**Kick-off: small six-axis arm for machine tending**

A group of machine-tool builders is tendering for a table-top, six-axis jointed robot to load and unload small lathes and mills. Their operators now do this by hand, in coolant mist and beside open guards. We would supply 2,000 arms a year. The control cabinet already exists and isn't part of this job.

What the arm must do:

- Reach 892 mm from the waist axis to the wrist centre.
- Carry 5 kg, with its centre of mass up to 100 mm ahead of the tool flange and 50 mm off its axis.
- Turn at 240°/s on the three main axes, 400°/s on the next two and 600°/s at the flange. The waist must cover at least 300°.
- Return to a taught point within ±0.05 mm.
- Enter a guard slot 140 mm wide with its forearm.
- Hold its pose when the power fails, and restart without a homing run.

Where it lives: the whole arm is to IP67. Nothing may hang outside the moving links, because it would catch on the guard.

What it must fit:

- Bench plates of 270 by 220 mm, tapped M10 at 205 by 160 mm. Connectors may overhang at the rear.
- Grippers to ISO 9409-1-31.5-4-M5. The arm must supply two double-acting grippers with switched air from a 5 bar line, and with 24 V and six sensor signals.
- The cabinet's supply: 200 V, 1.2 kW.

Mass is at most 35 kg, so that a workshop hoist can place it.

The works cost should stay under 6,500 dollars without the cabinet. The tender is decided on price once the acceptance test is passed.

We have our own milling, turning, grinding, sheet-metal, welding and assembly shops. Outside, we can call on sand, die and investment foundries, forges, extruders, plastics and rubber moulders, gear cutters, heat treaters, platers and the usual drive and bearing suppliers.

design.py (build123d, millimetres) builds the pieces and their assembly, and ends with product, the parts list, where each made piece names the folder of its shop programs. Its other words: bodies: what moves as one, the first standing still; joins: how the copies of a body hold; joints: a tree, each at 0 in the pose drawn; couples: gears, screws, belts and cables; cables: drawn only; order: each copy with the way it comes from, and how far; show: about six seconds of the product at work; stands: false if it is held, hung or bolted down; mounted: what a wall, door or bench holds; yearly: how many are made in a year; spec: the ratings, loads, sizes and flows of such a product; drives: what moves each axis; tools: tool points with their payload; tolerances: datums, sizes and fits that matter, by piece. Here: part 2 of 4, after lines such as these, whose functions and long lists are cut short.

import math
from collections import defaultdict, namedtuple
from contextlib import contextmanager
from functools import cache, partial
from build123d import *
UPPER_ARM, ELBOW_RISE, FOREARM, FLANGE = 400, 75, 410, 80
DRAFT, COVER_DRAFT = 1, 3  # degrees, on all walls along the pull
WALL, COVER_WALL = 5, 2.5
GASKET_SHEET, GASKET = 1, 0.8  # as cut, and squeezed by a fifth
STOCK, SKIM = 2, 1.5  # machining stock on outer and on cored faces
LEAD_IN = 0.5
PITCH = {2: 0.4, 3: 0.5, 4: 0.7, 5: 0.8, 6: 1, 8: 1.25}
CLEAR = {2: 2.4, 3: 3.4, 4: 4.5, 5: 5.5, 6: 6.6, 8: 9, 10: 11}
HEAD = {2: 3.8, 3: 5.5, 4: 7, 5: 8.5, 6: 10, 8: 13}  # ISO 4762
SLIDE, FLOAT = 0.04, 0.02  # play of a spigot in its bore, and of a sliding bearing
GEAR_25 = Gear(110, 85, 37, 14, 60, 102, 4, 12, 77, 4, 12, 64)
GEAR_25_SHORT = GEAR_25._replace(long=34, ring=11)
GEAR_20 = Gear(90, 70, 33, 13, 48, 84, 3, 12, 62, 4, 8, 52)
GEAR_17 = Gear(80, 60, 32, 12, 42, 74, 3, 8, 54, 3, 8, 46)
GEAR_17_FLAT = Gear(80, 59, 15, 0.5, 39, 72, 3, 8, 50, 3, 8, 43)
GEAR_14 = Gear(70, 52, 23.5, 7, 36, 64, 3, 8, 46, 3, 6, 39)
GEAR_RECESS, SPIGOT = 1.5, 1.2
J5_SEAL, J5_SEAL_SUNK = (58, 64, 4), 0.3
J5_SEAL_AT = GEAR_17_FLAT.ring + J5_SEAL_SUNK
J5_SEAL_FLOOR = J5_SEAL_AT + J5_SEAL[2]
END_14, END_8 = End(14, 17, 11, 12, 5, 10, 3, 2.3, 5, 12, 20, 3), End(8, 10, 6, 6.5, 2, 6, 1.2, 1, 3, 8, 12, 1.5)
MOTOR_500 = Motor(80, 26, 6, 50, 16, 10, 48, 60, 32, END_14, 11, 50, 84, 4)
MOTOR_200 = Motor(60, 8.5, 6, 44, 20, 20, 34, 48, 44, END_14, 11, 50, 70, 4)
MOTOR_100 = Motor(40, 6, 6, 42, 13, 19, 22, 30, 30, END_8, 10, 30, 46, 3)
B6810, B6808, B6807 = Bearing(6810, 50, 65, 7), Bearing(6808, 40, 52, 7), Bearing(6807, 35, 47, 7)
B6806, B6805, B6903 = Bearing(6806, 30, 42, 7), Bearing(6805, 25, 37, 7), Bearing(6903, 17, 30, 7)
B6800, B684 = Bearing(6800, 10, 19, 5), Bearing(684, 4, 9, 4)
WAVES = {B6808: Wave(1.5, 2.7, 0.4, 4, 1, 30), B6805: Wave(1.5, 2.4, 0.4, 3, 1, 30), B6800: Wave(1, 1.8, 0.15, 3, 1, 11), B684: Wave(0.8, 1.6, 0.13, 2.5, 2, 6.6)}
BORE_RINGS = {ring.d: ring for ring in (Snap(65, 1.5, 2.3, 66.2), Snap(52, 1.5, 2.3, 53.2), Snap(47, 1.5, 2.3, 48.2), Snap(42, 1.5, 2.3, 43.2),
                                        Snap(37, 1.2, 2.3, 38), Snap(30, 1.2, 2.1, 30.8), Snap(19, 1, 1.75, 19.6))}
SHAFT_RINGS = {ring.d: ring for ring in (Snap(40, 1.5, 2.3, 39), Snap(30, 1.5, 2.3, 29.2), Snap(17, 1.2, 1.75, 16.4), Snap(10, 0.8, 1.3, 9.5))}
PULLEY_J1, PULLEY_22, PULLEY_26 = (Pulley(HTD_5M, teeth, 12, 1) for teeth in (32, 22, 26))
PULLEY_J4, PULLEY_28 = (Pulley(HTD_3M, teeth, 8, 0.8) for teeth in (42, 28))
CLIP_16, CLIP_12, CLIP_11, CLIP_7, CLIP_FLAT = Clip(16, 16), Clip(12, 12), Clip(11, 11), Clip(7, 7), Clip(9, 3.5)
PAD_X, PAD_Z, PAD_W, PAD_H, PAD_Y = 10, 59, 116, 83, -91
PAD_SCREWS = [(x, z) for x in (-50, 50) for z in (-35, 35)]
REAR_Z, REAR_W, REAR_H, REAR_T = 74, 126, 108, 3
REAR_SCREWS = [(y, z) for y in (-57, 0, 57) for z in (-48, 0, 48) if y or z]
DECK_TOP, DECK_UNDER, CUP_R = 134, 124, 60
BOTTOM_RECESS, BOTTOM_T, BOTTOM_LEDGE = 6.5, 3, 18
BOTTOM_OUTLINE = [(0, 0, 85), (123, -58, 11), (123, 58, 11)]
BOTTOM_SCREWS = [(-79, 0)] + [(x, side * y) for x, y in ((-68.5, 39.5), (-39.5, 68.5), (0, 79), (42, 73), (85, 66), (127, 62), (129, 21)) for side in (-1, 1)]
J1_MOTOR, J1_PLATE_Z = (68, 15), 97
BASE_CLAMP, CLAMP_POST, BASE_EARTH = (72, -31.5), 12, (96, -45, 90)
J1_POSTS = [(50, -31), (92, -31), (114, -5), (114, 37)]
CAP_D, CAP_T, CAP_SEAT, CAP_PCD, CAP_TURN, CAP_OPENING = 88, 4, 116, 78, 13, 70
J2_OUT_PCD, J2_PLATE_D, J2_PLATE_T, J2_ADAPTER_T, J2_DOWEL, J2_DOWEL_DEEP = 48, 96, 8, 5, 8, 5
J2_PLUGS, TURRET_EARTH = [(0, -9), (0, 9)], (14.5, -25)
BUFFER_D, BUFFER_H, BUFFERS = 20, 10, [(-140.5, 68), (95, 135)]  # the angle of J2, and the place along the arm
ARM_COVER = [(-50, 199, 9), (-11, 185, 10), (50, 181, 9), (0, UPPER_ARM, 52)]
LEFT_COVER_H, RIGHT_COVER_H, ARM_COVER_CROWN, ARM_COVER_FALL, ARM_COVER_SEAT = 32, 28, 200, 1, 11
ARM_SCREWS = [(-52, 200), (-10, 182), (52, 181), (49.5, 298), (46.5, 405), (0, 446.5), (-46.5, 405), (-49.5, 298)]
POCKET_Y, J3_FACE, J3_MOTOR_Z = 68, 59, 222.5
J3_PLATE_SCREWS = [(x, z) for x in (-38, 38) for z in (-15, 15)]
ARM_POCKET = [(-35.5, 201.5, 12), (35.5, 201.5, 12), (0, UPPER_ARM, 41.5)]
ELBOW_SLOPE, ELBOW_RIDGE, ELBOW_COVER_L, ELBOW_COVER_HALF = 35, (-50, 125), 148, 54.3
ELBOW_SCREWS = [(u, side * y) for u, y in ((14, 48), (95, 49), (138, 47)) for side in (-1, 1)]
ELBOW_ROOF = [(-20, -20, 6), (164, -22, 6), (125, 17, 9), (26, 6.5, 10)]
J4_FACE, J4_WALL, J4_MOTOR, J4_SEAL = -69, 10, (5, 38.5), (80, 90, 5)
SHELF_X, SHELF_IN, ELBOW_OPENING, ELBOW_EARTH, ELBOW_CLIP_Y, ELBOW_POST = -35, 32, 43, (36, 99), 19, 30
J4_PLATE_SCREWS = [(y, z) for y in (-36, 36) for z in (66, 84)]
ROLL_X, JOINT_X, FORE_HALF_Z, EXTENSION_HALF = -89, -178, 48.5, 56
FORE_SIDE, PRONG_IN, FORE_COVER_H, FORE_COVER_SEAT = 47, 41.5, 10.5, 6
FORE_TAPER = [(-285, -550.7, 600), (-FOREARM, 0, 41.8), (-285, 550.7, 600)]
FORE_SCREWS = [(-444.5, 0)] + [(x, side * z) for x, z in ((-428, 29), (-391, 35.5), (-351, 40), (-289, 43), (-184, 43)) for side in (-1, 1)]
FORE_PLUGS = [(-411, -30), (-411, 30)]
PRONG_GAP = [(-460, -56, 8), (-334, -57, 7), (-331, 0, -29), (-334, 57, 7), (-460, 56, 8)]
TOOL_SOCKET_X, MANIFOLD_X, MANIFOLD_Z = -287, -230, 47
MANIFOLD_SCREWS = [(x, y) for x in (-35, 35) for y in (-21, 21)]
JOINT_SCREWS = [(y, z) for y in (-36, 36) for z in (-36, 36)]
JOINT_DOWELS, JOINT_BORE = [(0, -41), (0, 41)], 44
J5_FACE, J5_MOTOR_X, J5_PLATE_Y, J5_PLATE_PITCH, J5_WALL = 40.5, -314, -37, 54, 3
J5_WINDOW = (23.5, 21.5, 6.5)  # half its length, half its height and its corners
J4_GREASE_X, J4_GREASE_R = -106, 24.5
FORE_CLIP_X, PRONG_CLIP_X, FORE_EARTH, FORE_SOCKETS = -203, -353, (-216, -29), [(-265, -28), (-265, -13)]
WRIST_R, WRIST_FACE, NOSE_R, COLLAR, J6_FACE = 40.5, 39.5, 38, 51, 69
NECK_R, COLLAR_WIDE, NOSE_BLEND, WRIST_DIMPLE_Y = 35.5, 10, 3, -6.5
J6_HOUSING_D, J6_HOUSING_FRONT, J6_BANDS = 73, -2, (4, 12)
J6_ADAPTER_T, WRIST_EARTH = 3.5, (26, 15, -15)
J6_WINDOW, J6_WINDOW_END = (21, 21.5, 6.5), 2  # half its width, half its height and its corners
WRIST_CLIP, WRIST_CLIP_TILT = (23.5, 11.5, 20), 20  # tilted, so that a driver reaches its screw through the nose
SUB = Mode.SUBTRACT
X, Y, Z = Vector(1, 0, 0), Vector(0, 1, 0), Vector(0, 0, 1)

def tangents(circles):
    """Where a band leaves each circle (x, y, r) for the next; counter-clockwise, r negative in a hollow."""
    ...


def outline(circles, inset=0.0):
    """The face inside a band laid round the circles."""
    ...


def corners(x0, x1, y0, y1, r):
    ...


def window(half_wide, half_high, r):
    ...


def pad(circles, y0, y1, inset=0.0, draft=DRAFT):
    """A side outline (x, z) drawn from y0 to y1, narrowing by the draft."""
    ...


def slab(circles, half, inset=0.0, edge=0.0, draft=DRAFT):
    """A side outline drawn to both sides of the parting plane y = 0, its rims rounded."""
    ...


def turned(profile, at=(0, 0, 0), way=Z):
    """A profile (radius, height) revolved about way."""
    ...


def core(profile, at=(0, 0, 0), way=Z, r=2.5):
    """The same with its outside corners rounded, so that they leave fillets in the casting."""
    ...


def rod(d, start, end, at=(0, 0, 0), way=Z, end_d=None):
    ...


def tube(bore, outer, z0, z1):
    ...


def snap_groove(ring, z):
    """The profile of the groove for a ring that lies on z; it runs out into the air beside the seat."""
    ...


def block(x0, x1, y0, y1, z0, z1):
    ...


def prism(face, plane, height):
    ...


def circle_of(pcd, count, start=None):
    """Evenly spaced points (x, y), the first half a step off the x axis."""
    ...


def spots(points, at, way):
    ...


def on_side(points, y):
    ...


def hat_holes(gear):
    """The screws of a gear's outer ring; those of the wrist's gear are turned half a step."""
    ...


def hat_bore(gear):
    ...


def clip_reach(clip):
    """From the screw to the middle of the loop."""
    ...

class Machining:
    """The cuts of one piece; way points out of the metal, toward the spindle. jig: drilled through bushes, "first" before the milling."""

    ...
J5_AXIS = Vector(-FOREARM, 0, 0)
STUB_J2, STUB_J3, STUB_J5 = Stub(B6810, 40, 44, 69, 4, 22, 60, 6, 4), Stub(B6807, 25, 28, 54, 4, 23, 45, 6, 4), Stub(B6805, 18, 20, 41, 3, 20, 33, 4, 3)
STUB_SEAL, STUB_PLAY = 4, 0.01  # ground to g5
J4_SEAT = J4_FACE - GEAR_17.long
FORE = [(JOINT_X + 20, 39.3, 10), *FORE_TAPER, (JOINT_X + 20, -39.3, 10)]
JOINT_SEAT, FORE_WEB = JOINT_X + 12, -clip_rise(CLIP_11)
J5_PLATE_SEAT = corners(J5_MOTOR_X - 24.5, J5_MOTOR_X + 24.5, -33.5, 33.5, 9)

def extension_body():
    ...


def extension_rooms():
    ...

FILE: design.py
J4_GREASE = [(Z, FORE_HALF_Z + 0.9), (Y, EXTENSION_HALF)]  # inlet on top and outlet on the right


@cache
def make_forearm_extension():
    with BuildPart() as extension:
        add(extension_body())
        add(extension_rooms(), mode=SUB)
        m = Machining("Forearm extension")
        m.face("front", X * JOINT_X, -X, 118, 104)
        m.drill("dowels", spots(JOINT_DOWELS, X * JOINT_X, -X), -X, 5, 7, "ream")
        m.drill("forearm screws", spots(JOINT_SCREWS, X * JOINT_X, -X), -X, CLEAR[5], 14)
        m.face("rear", X * ROLL_X, X, 118, 104)
        m.bore("gear seat", X * ROLL_X, X, GEAR_17.outer, ROLL_X - J4_SEAT, 22, True)
        far_seats(m, "J4", X * J4_SEAT, X, 22)
        m.tap("J4 gear", spots(hat_holes(GEAR_17), X * J4_SEAT, X), X, 3, 9)
        m.drill("grease ways", [X * J4_SEAT + way * J4_GREASE_R for way, _ in J4_GREASE], X, 4, J4_SEAT - J4_GREASE_X + 2.5)
        for way, outside in J4_GREASE:
            m.drill("grease way", [X * J4_GREASE_X + way * outside], way, 3.3, outside - J4_GREASE_R - 0.5, jig=True)
            m.tap("grease plug", [X * J4_GREASE_X + way * outside], way, 4, 6, jig=True)
        m.rim_mark("J4", (ROLL_X, -EXTENSION_HALF, 0), X)
        m.drill("screw wells", spots(JOINT_SCREWS, X * ROLL_X, X), X, 10, ROLL_X - JOINT_SEAT, "flat")
    return extension.part


@cache
def forearm_body():
    with BuildPart() as body:
        add(slab(FORE, FORE_SIDE + STOCK))
        add(slab(corners(-470, JOINT_X + 2.5, -60, 60, 5), 52), mode=Mode.INTERSECT)
    return body.part


@cache
def forearm_rooms():
    """The gap of the fork, whose crotch is a vee, and the inside."""
    with BuildPart() as gap:
        add(slab(PRONG_GAP, PRONG_IN, edge=2))
        add(rod(GEAR_17_FLAT.inner + 1, J5_FACE - SKIM, PRONG_IN + 1, J5_AXIS, -Y), mode=SUB)
        add([rod(d - 4, J5_FACE - 3, FORE_SIDE + 10, J5_AXIS, Y * side, d - 6) for side, d in ((-1, GEAR_17_FLAT.pilot), (1, B6805.bore))])
    with BuildPart() as room:
        add(slab([(JOINT_X - 18, 37.5, 6), (-318, 35.5, 6), (-346, 0, 9), (-318, -35.5, 6), (JOINT_X - 18, -37.5, 6)], FORE_SIDE - 10, edge=3))
        add([block(-350, -282, -40, -31, -50, 50), block(-302, JOINT_X, -27, 27, 39, 50)], mode=SUB)
        add(pad(corners(-273, JOINT_X, -50, -4, 4), FORE_WEB - 5, FORE_WEB), mode=SUB)
        add(pad([(JOINT_X - 20, 31, 7), (-321, 27.5, 7), (-338, 0, 9), (-321, -27.5, 7), (JOINT_X - 20, -31, 7)], 30, FORE_SIDE + 16))
        add(pad(corners(-278, JOINT_X - 13, -37, 37, 7), -30, -FORE_SIDE - 16))
        add(pad([(J5_MOTOR_X + x, z, r) for x, z, r in window(*J5_WINDOW)], -26, J5_PLATE_Y - 2, SKIM))
        add(pad(J5_PLATE_SEAT, J5_PLATE_Y - SKIM, -FORE_SIDE - 16, 0.9))
        add(turned([(0, JOINT_X - 16), (JOINT_BORE / 2, JOINT_X - 16), (JOINT_BORE / 2, JOINT_X + 18), (0, JOINT_X + 20)], way=X))
    return [gap.part, room.part]

@cache
def make_forearm():
    with BuildPart() as fore:
        add(forearm_body())
        add(forearm_rooms(), mode=SUB)
        m = Machining("Forearm")
        for side in (-1, 1):
            m.face("cover face", (-314, side * FORE_SIDE, 0), Y * side, 282, 102)
            m.tap("cover, in the prong", on_side(FORE_SCREWS[:7], side * FORE_SIDE), Y * side, 4, 8)
            m.tap("cover", on_side(FORE_SCREWS[7:], side * FORE_SIDE), Y * side, 4, 6.5)
        m.pocket("motor plate seat", (J5_MOTOR_X, J5_PLATE_Y, 0), -Y, [(x - J5_MOTOR_X, z, r) for x, z, r in J5_PLATE_SEAT], FORE_SIDE + J5_PLATE_Y)
        m.pocket("window for the J5 motor", (J5_MOTOR_X, J5_PLATE_Y + 8, 0), -Y, window(*J5_WINDOW), 8)
        m.tap("J5 motor plate", on_side([(J5_MOTOR_X, side * J5_PLATE_PITCH / 2) for side in (-1, 1)], J5_PLATE_Y), -Y, 4, 8)
        m.bore("holder seat", J5_AXIS - Y * FORE_SIDE, -Y, GEAR_17_FLAT.inner + 1, FORE_SIDE - J5_FACE - J5_WALL, 36)
        m.bore("holder bore", J5_AXIS - Y * (J5_FACE + J5_WALL), -Y, GEAR_17_FLAT.pilot, 6, 36, True)
        m.drill("J5 gear", spots(circle_of(GEAR_17_FLAT.in_pcd, GEAR_17_FLAT.in_n), J5_AXIS - Y * (J5_FACE + J5_WALL), -Y), -Y, CLEAR[3], 6)
        m.bore("stub bore", J5_AXIS + Y * FORE_SIDE, Y, B6805.bore, 7, 18, True)
        m.tap("stub", spots(circle_of(STUB_J5.pcd, STUB_J5.count), J5_AXIS + Y * FORE_SIDE, Y), Y, 3, 7.5)
        m.tap("clip of the wrist's leads", [(PRONG_CLIP_X, FORE_SIDE, -clip_reach(CLIP_FLAT))], Y, 4, 5)
        m.tap("cable clip and earth", on_side([(FORE_CLIP_X, -clip_reach(CLIP_11)), FORE_EARTH], FORE_WEB), Y, 4, 7, jig=True)
        m.tap("lead sockets", on_side(FORE_SOCKETS, FORE_WEB), Y, 3, 6.5, jig=True)
        m.rim_mark("J5", J5_AXIS + Y * FORE_SIDE + Z * 41.2, Y)
        m.face("rear", X * JOINT_X, X, 102, 102)
        m.tap("extension", spots(JOINT_SCREWS, X * JOINT_X, X), X, 5, 9)
        m.drill("dowels", spots(JOINT_DOWELS, X * JOINT_X, X), X, 5, 7, "ream")
        m.pocket("manifold seat", (MANIFOLD_X, 0, MANIFOLD_Z), Z, corners(-41, 41, -27, 27, 6), 3)
        m.pocket("manifold window", (MANIFOLD_X, 0, 38), Z, corners(-31, 31, -17, 17, 6), MANIFOLD_Z - 38)
        m.tap("manifold", spots(MANIFOLD_SCREWS, (MANIFOLD_X, 0, MANIFOLD_Z), Z), Z, 3, 5)
        m.bore("socket seat", (TOOL_SOCKET_X, 0, MANIFOLD_Z + 3), Z, 26, 4)
        m.tap("tool socket", [(TOOL_SOCKET_X, 0, MANIFOLD_Z - 1)], Z, 16, 10.5, 1.5)
        m.flank("J5 gear pad", J5_AXIS - Y * J5_FACE, -X, Y, 31)
    return fore.part


# ======================================================================== Wrist body

J5_SEAT = GEAR_17_FLAT.long - J5_FACE
J6_SEAT = GEAR_14.long + J6_ADAPTER_T - J6_FACE
WRIST_CLIP_WAY = -X.rotate(Axis.Y, -WRIST_CLIP_TILT)
J6_SHORT = 2  # the screw of the J6 gear behind which the J5 gear lies; it ends in the adapter


@cache
def wrist_body():
    rough = J5_SEAT - SPIGOT - 1.2
    with BuildPart() as half:
        add(turned([(0, 0), (WRIST_R, 0), (WRIST_R - 0.9, 46), (0, 46)], way=Y))
        add(rod(2 * NECK_R, 0, COLLAR, way=-X) & block(-60, 0, 0, 60, -60, 60))
        fillet(half.edges().filter_by(GeomType.BSPLINE), NOSE_BLEND)
    with BuildPart() as body:
        add(turned([(0, 0), (NECK_R, 0), (NECK_R, COLLAR - COLLAR_WIDE - 2), (NOSE_R, COLLAR - COLLAR_WIDE), (NOSE_R, COLLAR + SKIM), (0, COLLAR + 4.5)], way=-X))
        add(rod(2 * WRIST_R - 4.5, -rough, 45, way=-Y, end_d=2 * WRIST_R - 3.5), mode=SUB)
        add([half.part & block(-60, 60, 0, WRIST_FACE + SKIM, -60, 60), half.part.mirror(Plane.XZ) & block(-60, 60, rough, 0, -60, 60)])
    return body.part


@cache
def wrist_rooms():
    """The room round the J6 motor, its window in the nose, and over that a channel for the plugs and their leads."""
    wide, high, _ = (size - SKIM for size in J6_WINDOW)
    with BuildPart() as room:
        add(core([(0, -wide), (30, -wide), (32, -17), (36, -13), (36, 26), (30, 32), (25.5, 32), (21.5, 25), (16.5, 25), (15.5, WRIST_FACE + 16), (0, WRIST_FACE + 16)], way=Y))
        bosses = [rod(11, 0, 12, WRIST_EARTH, X, 13), rod(11, 0, 9, WRIST_CLIP, -WRIST_CLIP_WAY, 13)]
        add([boss - rod(MOTOR_100.encoder_d + 5, 0, 50, way=X) for boss in bosses], mode=SUB)
        add(slab(corners(J6_SEAT - 10, 0, -high, high, 7), wide - 0.1, edge=5))
        add(slab(corners(J6_SEAT - 10, 0, 0, 27.5, 3), 13, edge=2))
        add(core([(0, SKIM - J6_SEAT), (33, SKIM - J6_SEAT), (33, COLLAR + 15), (0, COLLAR + 18)], way=-X, r=1.5))
    return [room.part]


@cache
def make_wrist_body():
    gear, top, room = GEAR_17_FLAT, J5_SEAT - SPIGOT, GEAR_17_FLAT.outer + 0.6
    with BuildPart() as wrist:
        add(wrist_body())
        add(wrist_rooms(), mode=SUB)
        m = Machining("Wrist body")
        m.face("hub face", Y * WRIST_FACE, Y, 84, 84)
        m.pressed_seat("bearing seat", Y * WRIST_FACE, Y, B6805, WRIST_FACE - FORE_SIDE + STUB_J5.long, 30)
        m.rim_mark("J5", (0, WRIST_FACE, WRIST_R - 0.7), Y)
        m.bore("room for the J5 gear", -Y * 40, -Y, room, 40 + top)
        m.spigot("pilot of the J5 gear", Y * J5_SEAT, -Y, hat_bore(gear) - SLIDE / 2, SPIGOT, (room - hat_bore(gear) + SLIDE / 2) / 2)
        m.bore("input bearing seat", Y * top, -Y, B684.outer + FLOAT, SHAFTS["J5"].far_at + B684.wide + WAVES[B684].gap - J5_FACE - top, fit=True)
        m.tap("J5 gear", spots(hat_holes(gear), Y * J5_SEAT, -Y), -Y, 3, 5.5)
        m.face("collar", -X * COLLAR, -X, 80, 80)
        m.bore("J6 gear seat", -X * COLLAR, -X, GEAR_14.outer, COLLAR + J6_SEAT, 38, True)
        m.pocket("window for the J6 motor", X * J6_WINDOW_END, -X, window(*J6_WINDOW), J6_WINDOW_END - J6_SEAT)
        m.tap("J6 gear", [(J6_SEAT, -v, u) for k, (u, v) in enumerate(hat_holes(GEAR_14)) if k != J6_SHORT], -X, 3, 7)
        m.tap("earth", [WRIST_EARTH], -X, 4, 5.5, jig=True)
        m.tap("cable clip", [WRIST_CLIP], WRIST_CLIP_WAY, 4, 5.2, jig=True)
        m.drill("dimple for the mastering gauge", [(0, WRIST_DIMPLE_Y, WRIST_R)], Z, 3, 0.6, jig=True)
        way = Z.rotate(Axis.X, -math.degrees(math.asin(WRIST_DIMPLE_Y / NOSE_R)))
        m.drill("dimple in the collar", [way * NOSE_R - X * (COLLAR - COLLAR_WIDE / 2)], way, 4, 0.3, jig=True)
    return wrist.part


# ======================================================================== Covers: die castings, drawn on their joint face, z outward

def dish(circles, high, inset=0.0, below=0.0):
    with BuildPart() as part:
        extrude(Plane.XY.offset(-below) * outline(circles, inset), high + below, taper=COVER_DRAFT)
    return part.part


def posts(points, d, z0, z1):
    """Cones that widen toward z1 by the draft."""
    return [rod(d, z0, z1, (x, y, 0), end_d=d + 2 * abs(z1 - z0) * math.tan(math.radians(COVER_DRAFT))) for x, y in points]


def notches(points, rim, d, z0, z1, round_floor=0.0):
    """A hollow round each screw that opens toward the rim, or out over its corner."""
    edge, spans, tools = outline(rim).outer_wire(), tangents(rim), []
    bends = [(circle, before[1], after[0]) for circle, before, after in zip(rim, spans[-1:] + spans, spans)]
    for x, y in points:
        way = (edge.distance_to_with_closest_points(Vertex(x, y, 0))[1] - Vector(x, y)).normalized()
        way = next((sum(((p - Vector(u, v)).normalized() for p in ends), Vector()).normalized() for (u, v, r), *ends in bends if r < 10 and math.dist((x, y), (u, v)) < 5), way)
        with BuildPart() as notch:
            extrude(Plane.XY.offset(z0) * outline([(x, y, d / 2), (x + 12 * way.X, y + 12 * way.Y, d / 2 + (3 if round_floor else 6))]), z1 - z0, taper=-COVER_DRAFT)
            if round_floor:
                fillet(notch.faces().sort_by(Axis.Z)[0].edges(), round_floor)
        tools.append(notch.part)
    return tools


def cored_holes(points, top):
    """The pins that form the M4 screw holes."""
    return [rod(CLEAR[4] + 0.06 * (top + 1), -1, top, (x, y, 0), end_d=CLEAR[4]) for x, y in points]


def round_top(part, r):
    top = [f for f in part.faces() if f.normal_at().Z > 0.5]
    fillet([e for f in top for e in f.edges() if sum(e.is_same(g) for other in top for g in other.edges()) == 1], r)


def cast_cover(forms):
    with BuildPart() as cover:
        add(forms[0])
        add(forms[1], mode=SUB)
    return cover.part


NOTCH, BOSS = 8.8, 13


def crown(high):
    """Arched across, and falling gently toward the elbow."""
    fall = math.radians(ARM_COVER_FALL)
    return rod(2 * ARM_COVER_CROWN, -40, 300, (0, ARM_COVER[1][1], high - ARM_COVER_CROWN), Vector(0, math.cos(fall), -math.sin(fall)))


@cache
def arm_cover_forms(left):
    """The outside with its screw recesses, and the hollow under it. The left one, over the belt, is deeper."""
    high = LEFT_COVER_H if left else RIGHT_COVER_H
    with BuildPart() as outside:
        add(dish(ARM_COVER, high + 1))
        add(crown(high), mode=Mode.INTERSECT)
        round_top(outside, 6.5)
        add(notches(ARM_SCREWS, ARM_COVER, NOTCH, ARM_COVER_SEAT, high + 2, 0.7), mode=SUB)
    with BuildPart() as inside:
        add(dish(ARM_COVER, high, COVER_WALL, 1))
        add(crown(high - COVER_WALL), mode=Mode.INTERSECT)
        round_top(inside, 4)
        add(notches(ARM_SCREWS, ARM_COVER, BOSS - 1.4, -2, high + 2), mode=SUB)
        add(cored_holes(ARM_SCREWS, ARM_COVER_SEAT))
    return [form.part if left else form.part.mirror(Plane.YZ) for form in (outside, inside)]


@cache
def make_left_arm_cover():
    return cast_cover(arm_cover_forms(True))


@cache
def make_right_arm_cover():
    return cast_cover(arm_cover_forms(False))


FORE_COVER = [(JOINT_X - 7, 42, 6.5), *[(x, z, r - 0.8) for x, z, r in FORE_TAPER], (JOINT_X - 7, -42, 6.5)]


@cache
def forearm_cover_forms():
    with BuildPart() as outside:
        add(dish(FORE_COVER, FORE_COVER_H))
        round_top(outside, 3.5)
        add(notches(FORE_SCREWS, FORE_COVER, NOTCH, FORE_COVER_SEAT, FORE_COVER_H + 1, 0.7) + posts(FORE_PLUGS, 8, FORE_COVER_H - 1.5, FORE_COVER_H + 1), mode=SUB)
    with BuildPart() as inside:
        add(dish(FORE_COVER, FORE_COVER_H - COVER_WALL, COVER_WALL, 1))
        round_top(inside, 1.5)
        add(notches(FORE_SCREWS, FORE_COVER, BOSS - 1.4, -2, FORE_COVER_H) + posts(FORE_PLUGS, 9.5, 2, FORE_COVER_H), mode=SUB)
        add(cored_holes(FORE_SCREWS, FORE_COVER_SEAT))
    return [outside.part, inside.part]


@cache
def make_forearm_cover():
    with BuildPart() as cover:
        add(cast_cover(forearm_cover_forms()))
        Machining("Forearm cover").tap("accessory threads", [(x, y, FORE_COVER_H - 1.5) for x, y in FORE_PLUGS], Z, 3, 4.2, jig=True)
    return cover.part


ELBOW_COVER, ELBOW_COVER_SEAT = corners(1, ELBOW_COVER_L, -ELBOW_COVER_HALF, ELBOW_COVER_HALF, 9), 3.2


@cache
def elbow_cover_forms():
    forms = []
    for inset in (0, COVER_WALL):
        with BuildPart() as form:
            add(dish(ELBOW_COVER, 30, inset, 1 if inset else 0))
            add(prism(outline(ELBOW_ROOF, inset), Plane.XZ.offset(-60), 120), mode=Mode.INTERSECT)
            round_top(form, 3.5 - inset)
            add(notches(ELBOW_SCREWS, ELBOW_COVER, *((BOSS - 0.6, -2, 30) if inset else (NOTCH, ELBOW_COVER_SEAT, 30, 0.7))), mode=SUB)
            if inset:
                add(cored_holes(ELBOW_SCREWS, ELBOW_COVER_SEAT))
        forms.append(form.part)
    return forms


@cache
def make_elbow_cover():
    return cast_cover(elbow_cover_forms())


BATTERY_COVER, BATTERY_COVER_SEAT = corners(-PAD_W / 2, PAD_W / 2, -PAD_H / 2, PAD_H / 2, 6), 3
HOLDER_SCREWS = [(-35, 0), (35, 0)]


@cache
def battery_cover_forms():
    with BuildPart() as outside:
        add(dish(BATTERY_COVER, 4))
        round_top(outside, 1.5)
        extrude(Plane.XY.offset(3) * outline(corners(-45, 45, -34, 34, 9)), 8, taper=25)
        fillet(outside.faces().sort_by(Axis.Z)[-1].edges(), 4)
        add(posts(PAD_SCREWS, 9, BATTERY_COVER_SEAT, 6), mode=SUB)
    with BuildPart() as inside:
        extrude(Plane.XY.offset(-1) * outline(corners(-43.5, 43.5, -32.5, 32.5, 8)), 9, taper=25)
        fillet(inside.faces().sort_by(Axis.Z)[-1].edges(), 2)
        add(posts(HOLDER_SCREWS, 8, 2, 9), mode=SUB)
        add(cored_holes(PAD_SCREWS, BATTERY_COVER_SEAT))
    return [outside.part, inside.part]


@cache
def make_battery_cover():
    with BuildPart() as cover:
        add(cast_cover(battery_cover_forms()))
        Machining("Battery cover").tap("cell holder", [(x, y, 2) for x, y in HOLDER_SCREWS], -Z, 3, 5.5, jig=True)
    return cover.part


CAP_SCREWS, CAP_SCREW_SEAT = circle_of(CAP_PCD, 4, 0), 2.5


@cache
def shoulder_cap_forms():
    with BuildPart() as outside:
        add(rod(CAP_D, 0, CAP_T, end_d=CAP_D - 0.4))
        round_top(outside, 1)
        add(posts(CAP_SCREWS, 8.2, CAP_SCREW_SEAT, CAP_T + 1), mode=SUB)
    with BuildPart() as inside:
        add([rod(CAP_OPENING - 2, -1, CAP_T - COVER_WALL, end_d=CAP_OPENING - 5), *cored_holes(CAP_SCREWS, CAP_SCREW_SEAT)])
    return [outside.part, inside.part]


@cache
def make_shoulder_cap():
    return cast_cover(shoulder_cap_forms())


# ======================================================================== Pieces of the joints
# Those next to a gear are drawn in its frame: z = 0 is the face of the circular spline, and z runs toward the hat.

PROFILES = {}


def broken(profile, size):
    """A counter-clockwise profile (radius, z) with its outside corners chamfered."""
    points = []
    for before, at, after in zip(profile[-1:] + profile, profile, profile[1:] + profile[:1]):
        a, b = Vector(before) - Vector(at), Vector(after) - Vector(at)
        c = min(size, 0.35 * a.length, 0.35 * b.length)
        cut = at[0] > 0 and a.cross(b).Z < 0 and abs(a.dot(b)) < 1e-6
        points += [tuple(round(v, 3) for v in Vector(at) + side.normalized() * c)[:2] for side in (a, b)] if cut else [at]
    return points


def revolved(name, profile, chamfer_size=LEAD_IN):
    """Revolves the profile in the piece being built, and notes it for the lathe."""
    PROFILES[name] = broken(profile, chamfer_size)
    with BuildSketch(Plane.XZ) as section:
        Polygon(*PROFILES[name], align=None)
    revolve(section.sketch, Axis.Z)
    return Machining(name)


def ring_of(pcd, count, z, start=None):
    return [(x, y, z) for x, y in circle_of(pcd, count, start)]


Holder = namedtuple("Holder", "gear bearing inset seal wall flange flange_t plugs")
HOLDERS = {"J1": Holder(GEAR_25, B6808, -2, (40, 47, 4), DECK_TOP - DECK_UNDER, 86, 5, circle_of(58, 2)),
           "J3": Holder(GEAR_20, B6903, -1.5, (17, 25, 4), POCKET_Y - J3_FACE, 70, 5, circle_of(46, 2, 0)),
           "J4": Holder(GEAR_17, B6806, -2.5, (30, 37, 4), J4_WALL, 62, 6, []),
           "J5": Holder(GEAR_17_FLAT, B6800, 3, (10, 15, 3), J5_WALL, 59, 3, circle_of(36, 2))}
NOSE_WALL, NOSE_OVER = 2, 2  # of the holder that reaches into its gear, round the bearing and beyond it


def shaft_ring(joint):
    """The snap ring that holds the fixed bearing against its shoulder on the shaft, and where it lies."""
    h = HOLDERS[joint]
    ring = SHAFT_RINGS[h.bearing.bore]
    return ring, h.inset - h.bearing.wide - ring.thick


@cache
def make_bearing_holder(joint):
    """Centres the gear in the wall, and carries the fixed bearing of its input, between a shoulder and a snap ring, and the lip seal outside it.
    Grease goes in at one plug and out at the other."""
    gear, bearing, inset, seal, wall, flange, thick, plugs = HOLDERS[joint]
    back, spigot, seat, shoulder, land = -wall - thick, (gear.pilot - SLIDE / 2) / 2, (bearing.outer + FLOAT) / 2, inset - bearing.wide, seal[1] / 2 - 0.8
    nose = [(seat + NOSE_WALL, SPIGOT), (seat + NOSE_WALL, inset + NOSE_OVER), (seat, inset + NOSE_OVER)] if inset > 0 else [(seat, SPIGOT)]
    with BuildPart() as holder:
        m = revolved(f"{joint} bearing holder", [(seal[1] / 2, back), (flange / 2, back), (flange / 2, -wall), (spigot, -wall), (spigot, SPIGOT), *nose,
                                                 (seat, shoulder), (land, shoulder), (land, back + seal[2]), (seal[1] / 2, back + seal[2])], 0.4)
        m.ring_groove(BORE_RINGS[bearing.outer], inset)
        m.drill("gear screws", ring_of(gear.in_pcd, gear.in_n, back), -Z, CLEAR[gear.in_m], thick + 0.3)
        if plugs:
            m.tap("grease plugs", [(x, y, back) for x, y in plugs], -Z, 3, 4)
            m.drill("grease ways", [(x, y, back) for x, y in plugs], -Z, 2.5, SPIGOT - back + 0.3)
        if joint == "J5":
            m.countersink("gear screws", ring_of(gear.in_pcd, gear.in_n, back), -Z, 6.8)
    return holder.part


STUBS = {"J2": STUB_J2, "J3": STUB_J3, "J5": STUB_J5}
STUB_START = {"J2": None, "J3": 0, "J5": None}


@cache
def make_stub(joint):
    """The hollow pivot opposite the gear; the harness passes through it."""
    stub = STUBS[joint]
    r = (stub.bearing.bore - STUB_PLAY) / 2
    with BuildPart() as pivot:
        m = revolved(f"{joint} stub", [(stub.bore / 2, -stub.long), (r, -stub.long), (r, 0), (stub.flange / 2, 0), (stub.flange / 2, stub.flange_t), (stub.bore / 2, stub.flange_t)], 0.6)
        m.drill("screw holes", ring_of(stub.pcd, stub.count, stub.flange_t, STUB_START[joint]), Z, CLEAR[stub.m], stub.flange_t + 0.3)
    return pivot.part


# body is the collar between the near bearing and the wave generator, whose hub lies against it at hub_at
Shaft = namedtuple("Shaft", "gear far body hub_bore hub_at hub_long far_at end pulley_at")
SHAFTS = {"J3": Shaft(GEAR_20, B6800, 20, 17, 3, 10.5, GEAR_20.long, END_14, -20),
          "J5": Shaft(GEAR_17_FLAT, B684, 12, 10, HOLDERS["J5"].inset + NOSE_OVER + 0.5, 5, GEAR_17_FLAT.long - 1.6, END_8, -6.5)}
FLAT, KEY_AT = 0.5, 0.25
JOURNAL_PRESS, TIP_PRESS, CAM_PRESS = 0.01, 0.007, 0.018  # k5 in the near and in the small far bearings, p6 in the wave generator


def shaft_seats(joint):
    """The ground diameters: for pulley, near bearing and seal, wave generator and far bearing."""
    s = SHAFTS[joint]
    return s.end.d - SLIDE / 2, HOLDERS[joint].bearing.bore + JOURNAL_PRESS, s.hub_bore + CAM_PRESS, s.far.bore + TIP_PRESS


def hub_ring(joint):
    """The snap ring that holds the wave generator against the collar, and where it lies."""
    s = SHAFTS[joint]
    return SHAFT_RINGS[s.hub_bore], s.hub_at + s.hub_long


def key_ends(end, shoulder, way):
    """The centres of a keyway's round ends, on the +x side of a shaft end that points along way."""
    return [Vector(end.d / 2, 0, shoulder + way * (KEY_AT + along)) for along in (end.key / 2, end.key_long - end.key / 2)]


def end_depth(end):
    return end.screw - 1


def hub_keyway(end, z0, z1):
    return block(0, end.d / 2 + end.in_hub, -end.key / 2, end.key / 2, z0, z1)


@cache
def make_input_shaft(joint):
    """From the keyed pulley to the wave generator, which is pressed onto a flat and lies between a collar and a snap ring."""
    s, inset = SHAFTS[joint], HOLDERS[joint].inset
    nose, near, hub, far = (d / 2 for d in shaft_seats(joint))
    end, body, collar, tip = s.pulley_at - s.end.long, s.body / 2, s.far.bore / 2 + 0.7, s.far_at + s.far.wide - 0.2
    with BuildPart() as shaft:
        m = revolved(f"{joint} input shaft", [(0, end), (nose, end), (nose, s.pulley_at), (near, s.pulley_at), (near, inset), (body, inset), (body, s.hub_at),
                                              (hub, s.hub_at), (hub, s.far_at - 1), (collar, s.far_at - 1), (collar, s.far_at), (far, s.far_at), (far, tip), (0, tip)], 0.3)
        m.ring_groove(*shaft_ring(joint))
        m.ring_groove(*hub_ring(joint))
        x, z0, z1 = s.hub_bore / 2 - FLAT, s.hub_at, s.far_at - 0.9
        m.cut(block(x, s.body, -s.body, s.body, z0, z1), "flat", "flat for the cam", X, at=Vector(x, 0, (z0 + z1) / 2), along=Z, wide=s.body, long=z1 - z0)
        m.slot("keyway", *key_ends(s.end, s.pulley_at, -1), X, s.end.key, s.end.in_shaft)
        m.tap("end screw", [(0, 0, end)], -Z, s.end.m, end_depth(s.end), jig=True)
    return shaft.part


@cache
def make_j2_output_plate():
    """Its rim is the land of the J2 lip seal."""
    gear, r, back = GEAR_25_SHORT, (GEAR_25_SHORT.pilot - SLIDE / 2) / 2, -J2_PLATE_T
    with BuildPart() as plate:
        m = revolved("J2 output plate", [(0, back), (J2_PLATE_D / 2, back), (J2_PLATE_D / 2, 0), (r, 0), (r, SPIGOT), (0, SPIGOT)])
        m.drill("counterbores", ring_of(gear.in_pcd, gear.in_n, back), -Z, 8, 4.5, "flat")
        m.drill("gear screws", ring_of(gear.in_pcd, gear.in_n, back), -Z, CLEAR[4], J2_PLATE_T + 0.3)
        m.tap("turret screws", ring_of(J2_OUT_PCD, 6, back), -Z, 6, J2_PLATE_T + SPIGOT + 2)
        m.tap("grease plugs", [(x, y, back) for x, y in J2_PLUGS], -Z, 5, J2_PLATE_T + SPIGOT + 2)
        m.drill("dowels", ring_of(J2_OUT_PCD, 2, back, 0), -Z, J2_DOWEL, J2_DOWEL_DEEP, "ream")
    return plate.part


Direct = namedtuple("Direct", "gear motor thick")
DIRECTS = {"J2": Direct(GEAR_25_SHORT, MOTOR_500, J2_ADAPTER_T), "J6": Direct(GEAR_14, MOTOR_100, J6_ADAPTER_T)}


@cache
def make_motor_adapter(joint):
    """Centres the motor on its gear: the spigot in the hat and the bore for the motor's pilot are turned in one chucking."""
    gear, motor, thick = DIRECTS[joint]
    z0, z1, r, bore, spigot = gear.long, gear.long + thick, gear.outer / 2 - 0.2, motor.pilot / 2, (hat_bore(gear) - SLIDE / 2) / 2
    short = [hat_holes(gear)[J6_SHORT]] * (joint == "J6")
    with BuildPart() as adapter:
        m = revolved(f"{joint} motor adapter", [(bore, z0 - SPIGOT), (spigot, z0 - SPIGOT), (spigot, z0), (r, z0), (r, z1), (bore, z1)], 0.3)
        m.drill("gear screws", [(x, y, z1) for x, y in hat_holes(gear) if (x, y) not in short], Z, CLEAR[gear.out_m], thick + 0.3, jig=True)
        m.tap("motor screws", [(x, y, z1) for x, y in circle_of(motor.pcd, 4) + short], Z, motor.m, thick + SPIGOT + 2 * PITCH[motor.m], jig=True)
    return adapter.part


J6_SEAL, J6_SEAL_AT, J6_MARK = (GEAR_14.inner, 58, 4), 2.5, 22.5
FLANGE_DISC, FLANGE_DISC_T, BAND_WIDE, BAND_DEEP = 57, 5, 0.8, 0.3


@cache
def make_j6_housing():
    """The grey nose: a sleeve that centres on the gear and holds the lip seal."""
    gear, r, front, back = GEAR_14, J6_HOUSING_D / 2, J6_HOUSING_FRONT, J6_FACE - COLLAR - 0.3
    bore, seat, land, mouth = (gear.outer + SLIDE) / 2, J6_SEAL[1] / 2, J6_SEAL[1] / 2 - 1.5, (FLANGE_DISC + 1) / 2
    with BuildPart() as housing:
        m = revolved("J6 housing", [(mouth, front), (r, front), (r, back), (bore, back), (bore, gear.ring), (seat, gear.ring), (seat, J6_SEAL_AT), (land, J6_SEAL_AT), (land, 0.5), (mouth, 0.5)], 0.3)
        for z in J6_BANDS:
            m.cut(turned(tube(2 * (r - BAND_DEEP), 2 * r + 2, z, z + BAND_WIDE)), "groove", "band", Z, d=2 * (r - BAND_DEEP), z=z, wide=BAND_WIDE, hole=0)
        m.rim_mark("J6", ring_of(J6_HOUSING_D, 1, front, J6_MARK)[0], -Z)
        m.drill("gear screws", [(x, y, front) for x, y in hat_holes(gear)], -Z, 3.2, gear.ring - front + 0.3)
    return housing.part


@cache
def make_tool_flange():
    """ISO 9409-1-31.5-4-M5: pilot 40 h8, bore 20 H7, dowel hole 5 H7."""
    gear, face, r = GEAR_14, J6_FACE - FLANGE, (GEAR_14.pilot - SLIDE / 2) / 2
    with BuildPart() as flange:
        m = revolved("Tool flange", [(0, face + 4), (10, face + 4), (10, face), (20, face), (20, -FLANGE_DISC_T), (FLANGE_DISC / 2, -FLANGE_DISC_T), (FLANGE_DISC / 2, 0), (r, 0), (r, SPIGOT), (8, SPIGOT), (8, -3.5), (0, -3.5)], 0.4)
        m.drill("counterbores", ring_of(gear.in_pcd, gear.in_n, -FLANGE_DISC_T), -Z, 5.8, 3, "flat")
        m.drill("gear screws", ring_of(gear.in_pcd, gear.in_n, -FLANGE_DISC_T), -Z, CLEAR[3], FLANGE_DISC_T + 0.3)
        m.tap("tool screws", ring_of(31.5, 4, face), -Z, 5, 7.5)
        m.tap("grease plug", [(0, 0, face + 4)], -Z, 3, 5)
        m.drill("tool dowel", [(31.5 / 2, 0, face)], -Z, 5, 6, "ream")
        m.face_mark("J6", *(ring_of(d, 1, -FLANGE_DISC_T, J6_MARK)[0] for d in (FLANGE_DISC + 1, FLANGE_DISC - 3)), -Z)
    return flange.part


# The far bearing is small enough to go in through the flexspline
Hollow = namedtuple("Hollow", "gear bearing far far_seal bore pulley pulley_at sleeve_bore sleeve_end")
HOLLOWS = {"J1": Hollow(GEAR_25, B6808, B6808, (40, 47, 4), 29, PULLEY_J1, -20, 23, -37), "J4": Hollow(GEAR_17, B6806, B6805, (25, 32, 4), 19, PULLEY_J4, -20, 14, -33)}
PULLEY_RECESS, SLEEVE_DRAFT, SLEEVE_RIM = 1.5, 0.55, 2


def far_stack(joint):
    """The depth behind a hollow gear for floating bearing, wave spring, lip seal and the rim of the cable sleeve."""
    h = HOLLOWS[joint]
    return h.far.wide + WAVES[h.far].gap + 0.5 + h.far_seal[2] + SLEEVE_RIM


def far_seats(m, joint, at, way, cored):
    h = HOLLOWS[joint]
    deep = h.far.wide + WAVES[h.far].gap
    m.bore("input bearing seat", at, way, h.far.outer + FLOAT, deep, cored, True)
    m.bore("input seal seat", at - way * deep, way, h.far_seal[1], far_stack(joint) - deep, cored, True)

@cache
def make_cable_sleeve(joint):
    """A moulding that keeps the harness off the fast hollow shaft and the screws of its pulley. The lip seal clamps its rim."""
    h = HOLLOWS[joint]
    top, bore, r, rim = h.gear.long + far_stack(joint), h.sleeve_bore / 2, h.bore / 2 - 0.5, (h.far_seal[1] - 0.2) / 2
    taper = (top - h.sleeve_end) * math.tan(math.radians(SLEEVE_DRAFT))
    with BuildPart() as sleeve:
        revolved(f"{joint} cable sleeve", [(bore, h.sleeve_end), (r - taper, h.sleeve_end), (r, top - SLEEVE_RIM), (rim, top - SLEEVE_RIM), (rim, top), (bore + taper + 0.8, top), (bore + taper, top - 0.8)], 0.3)
    return sleeve.part


def tip_radius(pulley):
    return round(pulley.groove.pitch * pulley.teeth / 2 / math.pi - pulley.groove.line, 2)


def gap_centres(pulley):
    """Of the tooth gap on the +x axis: the centres of its root, and of the radius between its flank and the tip."""
    g, tip = pulley.groove, tip_radius(pulley)
    root, flank = X * (tip - g.deep + g.root), X.rotate(Axis.Z, g.flare)
    foot = root + Z.cross(flank) * (g.root + g.edge)
    along = foot.dot(flank)
    return root, foot + flank * (math.sqrt(along ** 2 + (tip - g.edge + 0.02) ** 2 - foot.length ** 2) - along)


def cut_teeth(m, pulley):
    g, (root, edge) = pulley.groove, gap_centres(pulley)
    half = [(edge.X + g.edge + 1, edge.Y + 0.2, 1), (edge.X, edge.Y, -g.edge)]
    gap = prism(outline([(root.X, 0, g.root), *[(x, -y, r) for x, y, r in half[::-1]], *half]), Plane.XY.offset(pulley.rim), pulley.wide)
    m.cut([gap.rotate(Axis.Z, 360 * k / pulley.teeth) for k in range(pulley.teeth)], "teeth", "teeth", Z, at=Z * pulley.wide, pulley=pulley)


def pulley_outside(pulley):
    tip = tip_radius(pulley)
    return [(round(tip + 1.4, 1), 0), (round(tip + 1.4, 1), pulley.rim), (tip, pulley.rim), (tip, pulley.wide)]


Keyed = namedtuple("Keyed", "pulley end rim_out")
PULLEYS = {"Pulley 22 teeth": Keyed(PULLEY_22, END_14, False), "Pulley 26 teeth": Keyed(PULLEY_26, END_14, False),
           "Pulley 28 teeth": Keyed(PULLEY_28, END_8, False), "J5 motor pulley": Keyed(PULLEY_28, END_8, True)}


@cache
def make_pulley(name):
    """Keyed, and clamped to the shaft's shoulder by the end screw. One rim; the pulley at the other end of the belt has it on the other side."""
    pulley, end, rim_out = PULLEYS[name]
    bore, well, sunk = end.d / 2, end.washer / 2 + 0.5, pulley.wide - end.hub
    inside = [(bore, pulley.wide), (bore, 0)]
    if sunk:
        inside = [inside[0], (bore, sunk), (well, sunk), (well, 0)] if rim_out else [(well, pulley.wide), (well, end.hub), (bore, end.hub), inside[1]]
    with BuildPart() as wheel:
        cut_teeth(revolved(name, pulley_outside(pulley) + inside, 0.3), pulley)
        add(hub_keyway(end, 0, pulley.wide), mode=SUB)
    return wheel.part


@cache
def make_hollow_pulley(joint):
    h = HOLLOWS[joint]
    seat = (h.bearing.bore + SLIDE) / 2
    with BuildPart() as wheel:
        m = revolved(f"{joint} gear pulley", [(seat, 0), *pulley_outside(h.pulley), (h.bore / 2, h.pulley.wide), (h.bore / 2, PULLEY_RECESS), (seat, PULLEY_RECESS)], 0.3)
        m.drill("end screws", ring_of((h.bore + h.bearing.bore) / 2, 4, h.pulley.wide), Z, CLEAR[3], h.pulley.wide - PULLEY_RECESS + 0.3)
        cut_teeth(m, h.pulley)
    return wheel.part


# ======================================================================== Valve manifold: its plate closes the top of the forearm

MANIFOLD_T, MANIFOLD_BLOCK, VALVE_Y, VALVE_SCREW_X, PORT_X, EXHAUST_X = 3, 10, 10, 23, 8, 16
MANIFOLD_PLATE, MANIFOLD_BODY = corners(-40, 40, -26, 26, 5), corners(-30, 30, -16, 16, 6)
GALLERIES = (-EXHAUST_X, 0, EXHAUST_X)  # the supply between the two exhausts
OUTLETS = [(x, y) for x in (-PORT_X, PORT_X) for y in (-VALVE_Y, VALVE_Y)]


@cache
def make_valve_manifold():
    under = -MANIFOLD_BLOCK
    with BuildPart() as manifold:
        extrude(outline(MANIFOLD_PLATE), MANIFOLD_T, dir=Z)
        extrude(outline(MANIFOLD_BODY), MANIFOLD_BLOCK, dir=-Z)
        m = Machining("Valve manifold")
        m.tap("valve screws", [(x, y, under) for x in (-VALVE_SCREW_X, VALVE_SCREW_X) for y in (-VALVE_Y, VALVE_Y)], -Z, 2, 5.5)
        m.drill("supply and exhaust ports", [(x, y, under) for x in GALLERIES for y in (-VALVE_Y, VALVE_Y)], -Z, 2, 6.5)
        m.drill("outlet ports", [(x, y, under) for x, y in OUTLETS], -Z, 2, 9)
        m.tap("inlet and silencers", [(x, 0, under) for x in GALLERIES], -Z, 5, 4.5)
        m.drill("screw holes", [(x, y, MANIFOLD_T) for x, y in MANIFOLD_SCREWS], Z, CLEAR[3], MANIFOLD_T + 0.3)
        m.tap("outlets", [(x, y, MANIFOLD_T) for x, y in OUTLETS], Z, 5, 5)
        m.drill("galleries", [(x, 16, -3.5) for x in GALLERIES], Y, 2.5, 28, jig=True)
        m.tap("gallery plugs", [(x, 16, -3.5) for x in GALLERIES], Y, 3, 4, jig=True)
    return manifold.part


# ======================================================================== Flat pieces: plates and gaskets

Flat = namedtuple("Flat", "thick rim windows holes taps")


def round_hole(x, y, d):
    return [(x, y, d / 2)]


def slot(x, y, d, u, v):
    return [(x - u, y - v, d / 2), (x + u, y + v, d / 2)]


def shrunk(circles, by):
    return [(x, y, r - by) for x, y, r in circles]


def flat_face(circles):
    return outline(circles) if len(circles) > 1 else Face(Wire.make_circle(circles[0][2], Plane((*circles[0][:2], 0))))


def motor_plate(motor, thick, rim, slots, at=(0, 0), taps=()):
    return Flat(thick, rim, [round_hole(*at, motor.pilot + 0.2), *slots], [], [(at[0] + x, at[1] + y, motor.m) for x, y in circle_of(motor.pcd, 4)] + list(taps))


def gasket(rim, opening, screws, d=5):
    return Flat(GASKET_SHEET, rim, [opening], [(x, y, d) for x, y in screws], [])


J1_PLATE = [(50, -31, 7), (92, -31, 7), (114, -5, 7), (114, 37, 7), (98, 50, 6), (37, 50, 6), (37, -17, 6)]
J4_PLATE = [(-10, 24, 5), (20, 24, 5), (36.2, 62, 5), (36.2, 86, 5), (17.5, 86, 5), (0, 77, -12.5), (-17.5, 86, 5), (-36.2, 86, 5), (-36.2, 64, 5), (-21, 53, -6)]
ELBOW_CLIP = (ELBOW_CLIP_Y, ELBOW_RISE + clip_reach(CLIP_12))
CONNECTOR, AIR_INLET = (-32, 60 - REAR_Z), (-36, 106 - REAR_Z)
AIR_VENT, EARTH = (-10, 106 - REAR_Z), (20, 38 - REAR_Z)
CONNECTOR_SCREWS = [(CONNECTOR[0] + u, CONNECTOR[1] + v) for u in (-11, 11) for v in (-29, 29)]
REAR_PLATE = corners(-REAR_W / 2, REAR_W / 2, -REAR_H / 2, REAR_H / 2, 6)
FLATS = {
    "Bottom plate": Flat(BOTTOM_T, BOTTOM_OUTLINE, [], [(x, y, 4.5) for x, y in BOTTOM_SCREWS], []),
    "Connector plate": Flat(REAR_T, REAR_PLATE, [corners(CONNECTOR[0] - 12, CONNECTOR[0] + 12, CONNECTOR[1] - 23, CONNECTOR[1] + 23, 2)], [(x, y, 4.5) for x, y in REAR_SCREWS],
                            [*[(x, y, 3) for x, y in CONNECTOR_SCREWS], (*EARTH, 4), (*AIR_INLET, 12), (*AIR_VENT, 12)]),
    "J1 motor plate": motor_plate(MOTOR_500, 6, J1_PLATE, [slot(x, y, 5.5, 1.5, 0) for x, y in J1_POSTS], J1_MOTOR, [(*BASE_CLAMP, 4)]),
    "J3 motor plate": motor_plate(MOTOR_200, 4, corners(-44, 44, -29.5, 29.5, 10), [slot(x, z, 4.5, 0, 2) for x, z in J3_PLATE_SCREWS]),
    "J4 motor plate": motor_plate(MOTOR_100, 4, J4_PLATE, [slot(y, z, 4.5, 0, 1.5) for y, z in J4_PLATE_SCREWS], J4_MOTOR, [(*ELBOW_CLIP, 4)]),  # leads the motor's heat into the elbow
    "J5 motor plate": motor_plate(MOTOR_100, 3, corners(-22, 22, -32.5, 32.5, 9), [slot(0, side * J5_PLATE_PITCH / 2, 4.5, 2, 0) for side in (-1, 1)]),
    "Bottom gasket": gasket(BOTTOM_OUTLINE, [(0, 0, 72), (112, -46, 8), (112, 46, 8)], BOTTOM_SCREWS),
    "Connector gasket": gasket(REAR_PLATE, corners(-50, 50, -42, 42, 6), REAR_SCREWS),
    "Battery gasket": gasket(BATTERY_COVER, corners(-44, 44, -34, 34, 9), PAD_SCREWS),
    "Cap gasket": gasket(round_hole(0, 0, CAP_D + 1), round_hole(0, 0, CAP_OPENING - 3), CAP_SCREWS, 4.4),
    "Arm gasket": gasket(ARM_COVER, shrunk(ARM_POCKET, 0.5), ARM_SCREWS, 4.4),
    "Elbow gasket": gasket(ELBOW_COVER, corners(11, 141, -42.5, 42.5, 8), ELBOW_SCREWS, 4.4),
    "Forearm gasket": gasket(FORE_COVER, [(JOINT_X - 20, 29, 8), (-290, 29, 8), (-FOREARM, 0, 28), (-290, -29, 8), (JOINT_X - 20, -29, 8)], FORE_SCREWS, 4.4),
    "Manifold gasket": gasket(MANIFOLD_PLATE, shrunk(MANIFOLD_BODY, -0.5), MANIFOLD_SCREWS, 3.4),
}
FINE = {12: 1}


@cache
def make_flat(name):
    flat = FLATS[name]
    with BuildPart() as plate:
        with BuildSketch():
            add(flat_face(flat.rim))
            add([flat_face(opening) for opening in flat.windows] + [flat_face(round_hole(*hole)) for hole in flat.holes + flat.taps], mode=SUB)
        extrude(amount=flat.thick, dir=Z)
    return plate.part


# ======================================================================== Bought parts, to their catalogue sizes

def solid_of(profile, less=(), plus=()):
    with BuildPart() as part:
        add([turned(profile), *plus])
        if less:
            add(list(less), mode=SUB)
    return part.part


def hexagon(across, z0, z1):
    return prism(Face(Wire.make_polygon(circle_of(across / math.cos(math.pi / 6), 6))), Plane.XY.offset(z0), z1 - z0)


def pins(points, d, z0, z1):
    return [rod(d, z0, z1, (x, y, 0)) for x, y in points]


KEY = {2: 1.5, 3: 2.5, 4: 3, 5: 4, 6: 5, 8: 6}


@cache
def make_screw(standard, m, long):
    r, head, tip = m / 2, HEAD[m] / 2, [(0, -long), (0.38 * m, -long), (m / 2, 0.12 * m - long)]
    if standard == "ISO4762":
        return solid_of([*tip, (r, 0), (head, 0), (head, 0.9 * m), (head - 0.1 * m, m), (0, m)], [hexagon(KEY[m], 0.45 * m, m)])
    if standard == "ISO7380":
        return solid_of([*tip, (r, 0), (0.95 * m, 0), (0.95 * m, 0.08 * m), (0.86 * m, 0.22 * m), (0.39 * m, 0.55 * m), (0, 0.55 * m)], [hexagon(0.63 * m, 0.2 * m, m)])
    if standard == "ISO10642":
        return solid_of([*tip, (r, -0.62 * m), (1.12 * m, 0), (0, 0)], [hexagon(0.66 * m, -0.44 * m, 0)])
    return solid_of([*tip, (r, 0), (0, 0)], [hexagon(m / 2, -min(0.7 * m, long / 2), 0)])


WASHERS = {4: (4.3, 9, 0.8), 5: (5.3, 10, 1)}  # ISO 7089


@cache
def make_washer(m):
    bore, outer, thick = WASHERS[m]
    return solid_of(tube(bore, outer, 0, thick))


@cache
def make_nut():
    with BuildPart() as nut:
        add(hexagon(7, 0, 3.2))
        add(turned([(2, 0), (3.5, 0), (4.1, 0.45), (4.1, 2.75), (3.5, 3.2), (2, 3.2)]), mode=Mode.INTERSECT)
    return nut.part


@cache
def make_dowel(d, long):
    return solid_of(broken([(0, 0), (d / 2, 0), (d / 2, long), (0, long)], d / 10))


@cache
def make_key(end):
    """In its keyway, on a shaft end that points to +z from its shoulder at z = 0."""
    a, b = key_ends(end, 0, 1)
    with BuildPart() as key:
        add(prism(outline([(0, p.Z, end.key / 2) for p in (a, b)]), Plane.YZ.offset(a.X - end.in_shaft), end.key))
    return key.part


@cache
def make_end_washer(end):
    head, sunk = 1.12 * end.m, min(0.62 * end.m - 0.2, end.washer_t)
    return solid_of([(head - sunk, 0), (end.washer / 2, 0), (end.washer / 2, end.washer_t), (head, end.washer_t), *[(head - sunk, end.washer_t - sunk)] * (sunk < end.washer_t)])


@cache
def make_bush(bore, outer, long):
    return solid_of(broken(tube(bore, outer, 0, long), 0.5))


@cache
def make_buffer():
    return solid_of([(0, -6), (3, -6), (3, 0), (BUFFER_D / 2, 0), (BUFFER_D / 2, BUFFER_H - 1), (BUFFER_D / 2 - 1, BUFFER_H), (0, BUFFER_H)])


WAVE_SET = 0.2


@cache
def make_wave_spring(bearing):
    """As fitted: it stands on z = 0, and its crests are drawn WAVE_SET into the bearing's outer ring."""
    outer, wall, wave = bearing.outer / 2 - 0.2, (bearing.outer - bearing.bore) / 5, WAVES[bearing]
    rise, count = wave.gap + WAVE_SET - wave.thick, math.ceil(wave.count)
    rims = [Edge.make_spline([Vector(x, y, rise * (1 + math.cos(count * math.atan2(y, x))) / 2) for x, y in circle_of(2 * r, 8 * count, 0)], periodic=True) for r in (outer - wall, outer)]
    with BuildPart() as spring:
        add(Solid.extrude(Face.make_surface_from_curves(*rims), Z * wave.thick))
    return spring.part


@cache
def make_snap_ring(ring):
    """As it lies in its groove, on z = 0. One for a bore has a gap that lets it close, to go in."""
    in_bore = ring.groove > ring.d
    with BuildPart() as part:
        with BuildSketch(Plane.XZ):
            with Locations((ring.groove / 2, 0)):
                Rectangle(ring.wide, ring.thick, align=(Align.MAX if in_bore else Align.MIN, Align.MIN))
        revolve(axis=Axis.Z, revolution_arc=335 if in_bore else 350)
    return part.part


@cache
def make_o_ring(bore):
    with BuildPart() as ring:
        Torus(bore / 2 + 0.5, 0.5)
    return ring.part


@cache
def make_lip_seal(shaft, outer, wide, double=False):
    """A double one has a second lip at its back, which points outward and keeps water out."""
    a, b = shaft / 2, outer / 2
    wall = min(1.4, (b - a) / 3)
    heel = [(a + 0.5, 1.2), (a - 0.1, 0.3), (a + 0.2, 0), (a + 0.7, 0.4), (a + 1, 0)] if double else [(a + 0.4, 0)]
    return solid_of([*heel, (b, 0), (b, wide), (b - wall, wide), (b - wall, 1.2), (a + 0.4 + wall, 1.2), (a + wall, wide - 0.8), (a + 0.3, wide - 0.8), (a - 0.1, wide - 1.6)])


@cache
def make_bearing_ring(bearing, inner):
    split = (bearing.bore + 0.32 * (bearing.outer - bearing.bore)) / 2 + (0 if inner else 0.05)
    mid, ball = bearing.wide / 2, (bearing.outer - bearing.bore) / 25
    race = [(split, 0), (split, mid - 2 * ball), (split - ball, mid), (split, mid + 2 * ball), (split, bearing.wide)]
    r, c = (bearing.bore / 2, 0.3) if inner else (bearing.outer / 2, -0.3)
    return solid_of([*race, (r + c, bearing.wide), (r, bearing.wide - 0.3), (r, 0.3), (r + c, 0)])


# ---- Hat-type strain wave gears with a crossed roller bearing

def teeth_width(gear):
    return max(0.32 * gear.long, 7.5)


def o_ring_bores(gear):
    """On the face of the circular spline, and on the hat."""
    return gear.pilot + 1, gear.out_pcd - gear.out_m - 4


def o_groove(bore, z, way):
    return turned(tube(bore - 0.4, bore + 2.4, z, z + way * 0.75))


def race(gear, gap):
    low, high = max(teeth_width(gear), gear.ring), gear.long - 2.5
    mid, roller, r = (low + high) / 2, min(4, (high - low) / 2 - 0.4, (gear.out_pcd - gear.inner) / 2 - gear.out_m), gear.inner / 2 + gap
    return [(r, mid - roller), (r + roller, mid), (r, mid + roller)]


def ring_screw_seat(gear):
    """Where the heads of the outer ring's screws bear: sunk in the flat size 17."""
    return gear.ring + 3 * (gear == GEAR_17_FLAT)


@cache
def make_circular_spline(gear):
    teeth, wide, r, land = gear.cup / 2 + 0.05, teeth_width(gear), gear.inner / 2, J5_SEAL[0] / 2
    rim = [(land - 0.3, 0), (land, 0.3), (land, J5_SEAL_FLOOR), (r, J5_SEAL_FLOOR)] if gear == GEAR_17_FLAT else [(r - 0.3, 0), (r, 0.3)]
    profile = [(gear.pilot / 2, 0.2), (gear.pilot / 2 + 0.2, 0), *rim, (r, wide), (teeth, wide), (teeth, GEAR_RECESS), (gear.pilot / 2, GEAR_RECESS)]
    return solid_of(profile, [*pins(circle_of(gear.in_pcd, gear.in_n), gear.in_m, 0, wide), o_groove(o_ring_bores(gear)[0], 0, 1)])


@cache
def make_roller_inner_ring(gear):
    low, high, bore, r = teeth_width(gear), gear.long - 2.5, gear.cup / 2 + 1.5, gear.inner / 2
    return solid_of([(bore, low), (r, low), *race(gear, 0), (r, high), (bore, high)])


@cache
def make_roller_outer_ring(gear):
    r, outer, high, holes = gear.inner / 2 + 0.05, gear.outer / 2, gear.long - 2, hat_holes(gear)
    sunk = pins(holes, 6, 0, ring_screw_seat(gear)) if ring_screw_seat(gear) > gear.ring else []
    bore = J5_SEAL[1] / 2
    mouth = [(bore + J5_SEAL_SUNK, gear.ring), (bore, J5_SEAL_AT), (bore, J5_SEAL_FLOOR), (r, J5_SEAL_FLOOR)] if gear == GEAR_17_FLAT else [(r, gear.ring)]
    return solid_of([*mouth, *race(gear, 0.05), (r, high), (outer, high), (outer, gear.ring + 0.3), (outer - 0.3, gear.ring)], pins(holes, CLEAR[gear.out_m], 0, high) + sunk)


@cache
def make_flexspline(gear):
    r, top, outer, boss = gear.cup / 2, gear.long, gear.outer / 2, hat_bore(gear) / 2
    profile = [(r - 0.6, 1.8), (r, 1.8), (r, top - 2), (outer, top - 2), (outer, top - 0.3), (outer - 0.3, top), (boss, top), (boss, top - 1.6), (r - 0.6, top - 1.6)]
    return solid_of(profile, [*pins(hat_holes(gear), CLEAR[gear.out_m], top - 3, top), o_groove(o_ring_bores(gear)[1], top, -1)])


def flatted(d, z0, z1):
    return rod(d, z0, z1) - block(d / 2 - FLAT, d, -d, d, z0 - 1, z1 + 1)


@cache
def make_wave_generator(joint):
    """The cam in its thin ball bearing, on the hub that its joint takes."""
    kind = {**HOLLOWS, **SHAFTS, **DIRECTS}[joint]
    gear = kind.gear
    r, wide = gear.cup / 2 - 0.65, teeth_width(gear)

    def cam(hub):
        return [(hub, 3), (r - 3, 3), (r - 3, 2), (r, 2), (r, wide), (r - 3, wide), (r - 3, wide - 1), (hub, wide - 1)]
    if joint in HOLLOWS:
        shaft, end, far = (kind.bearing.bore + JOURNAL_PRESS) / 2, kind.pulley_at - PULLEY_RECESS, gear.long + far_stack(joint) - SLEEVE_RIM - 0.5
        inset, tip = HOLDERS[joint].inset, (kind.far.bore + JOURNAL_PRESS) / 2
        profile = [(kind.bore / 2, end), (shaft - 0.3, end), (shaft, end + 0.3), (shaft, inset), (shaft + 1.3, inset), *cam(shaft + 1.3)[:-1],
                   (tip + 1.3, wide - 1), (tip + 1.3, gear.long), (tip, gear.long), (tip, far - 0.3), (tip - 0.3, far), (kind.bore / 2, far)]
        return solid_of(profile, [*pins(circle_of((kind.bore + kind.bearing.bore) / 2, 4), 3, end, end + 8), turned(snap_groove(*shaft_ring(joint)))])
    if joint in SHAFTS:
        hub, h, low, top = kind.body / 2 + 3, HOLDERS[joint], kind.hub_at, kind.hub_at + kind.hub_long
        bore = [flatted(kind.hub_bore, 0, top + 1), rod(kind.hub_bore + 0.6, low, low + 0.3, (0, 0, 0), Z, kind.hub_bore)]
        if h.inset > 0:  # dished over the holder's nose
            rim = h.bearing.outer / 2 + NOSE_WALL + 1
            return solid_of([(0, low), (rim, low), *cam(rim)[:5], (r - 3, wide), (r - 3, low + 3), (hub, low + 3), (hub, top), (0, top)], bore)
        return solid_of([(0, low), *cam(hub)[1:], (hub, top), (0, top)], bore)
    end, back = kind.motor.end, gear.long + kind.thick - kind.motor.shoulder_at
    well, front = end.washer / 2 + 0.5, back - end.hub
    return solid_of([(well, 3), *cam(well + 2)[1:], (well + 2, back), (end.d / 2, back), (end.d / 2, front), (well, front)], [hub_keyway(end, front, back)])


# ---- AC servo motors: z = 0 is the flange, the shaft points to +z, the sockets and the key to +x

Plug = namedtuple("Plug", "wide thick long what coding")
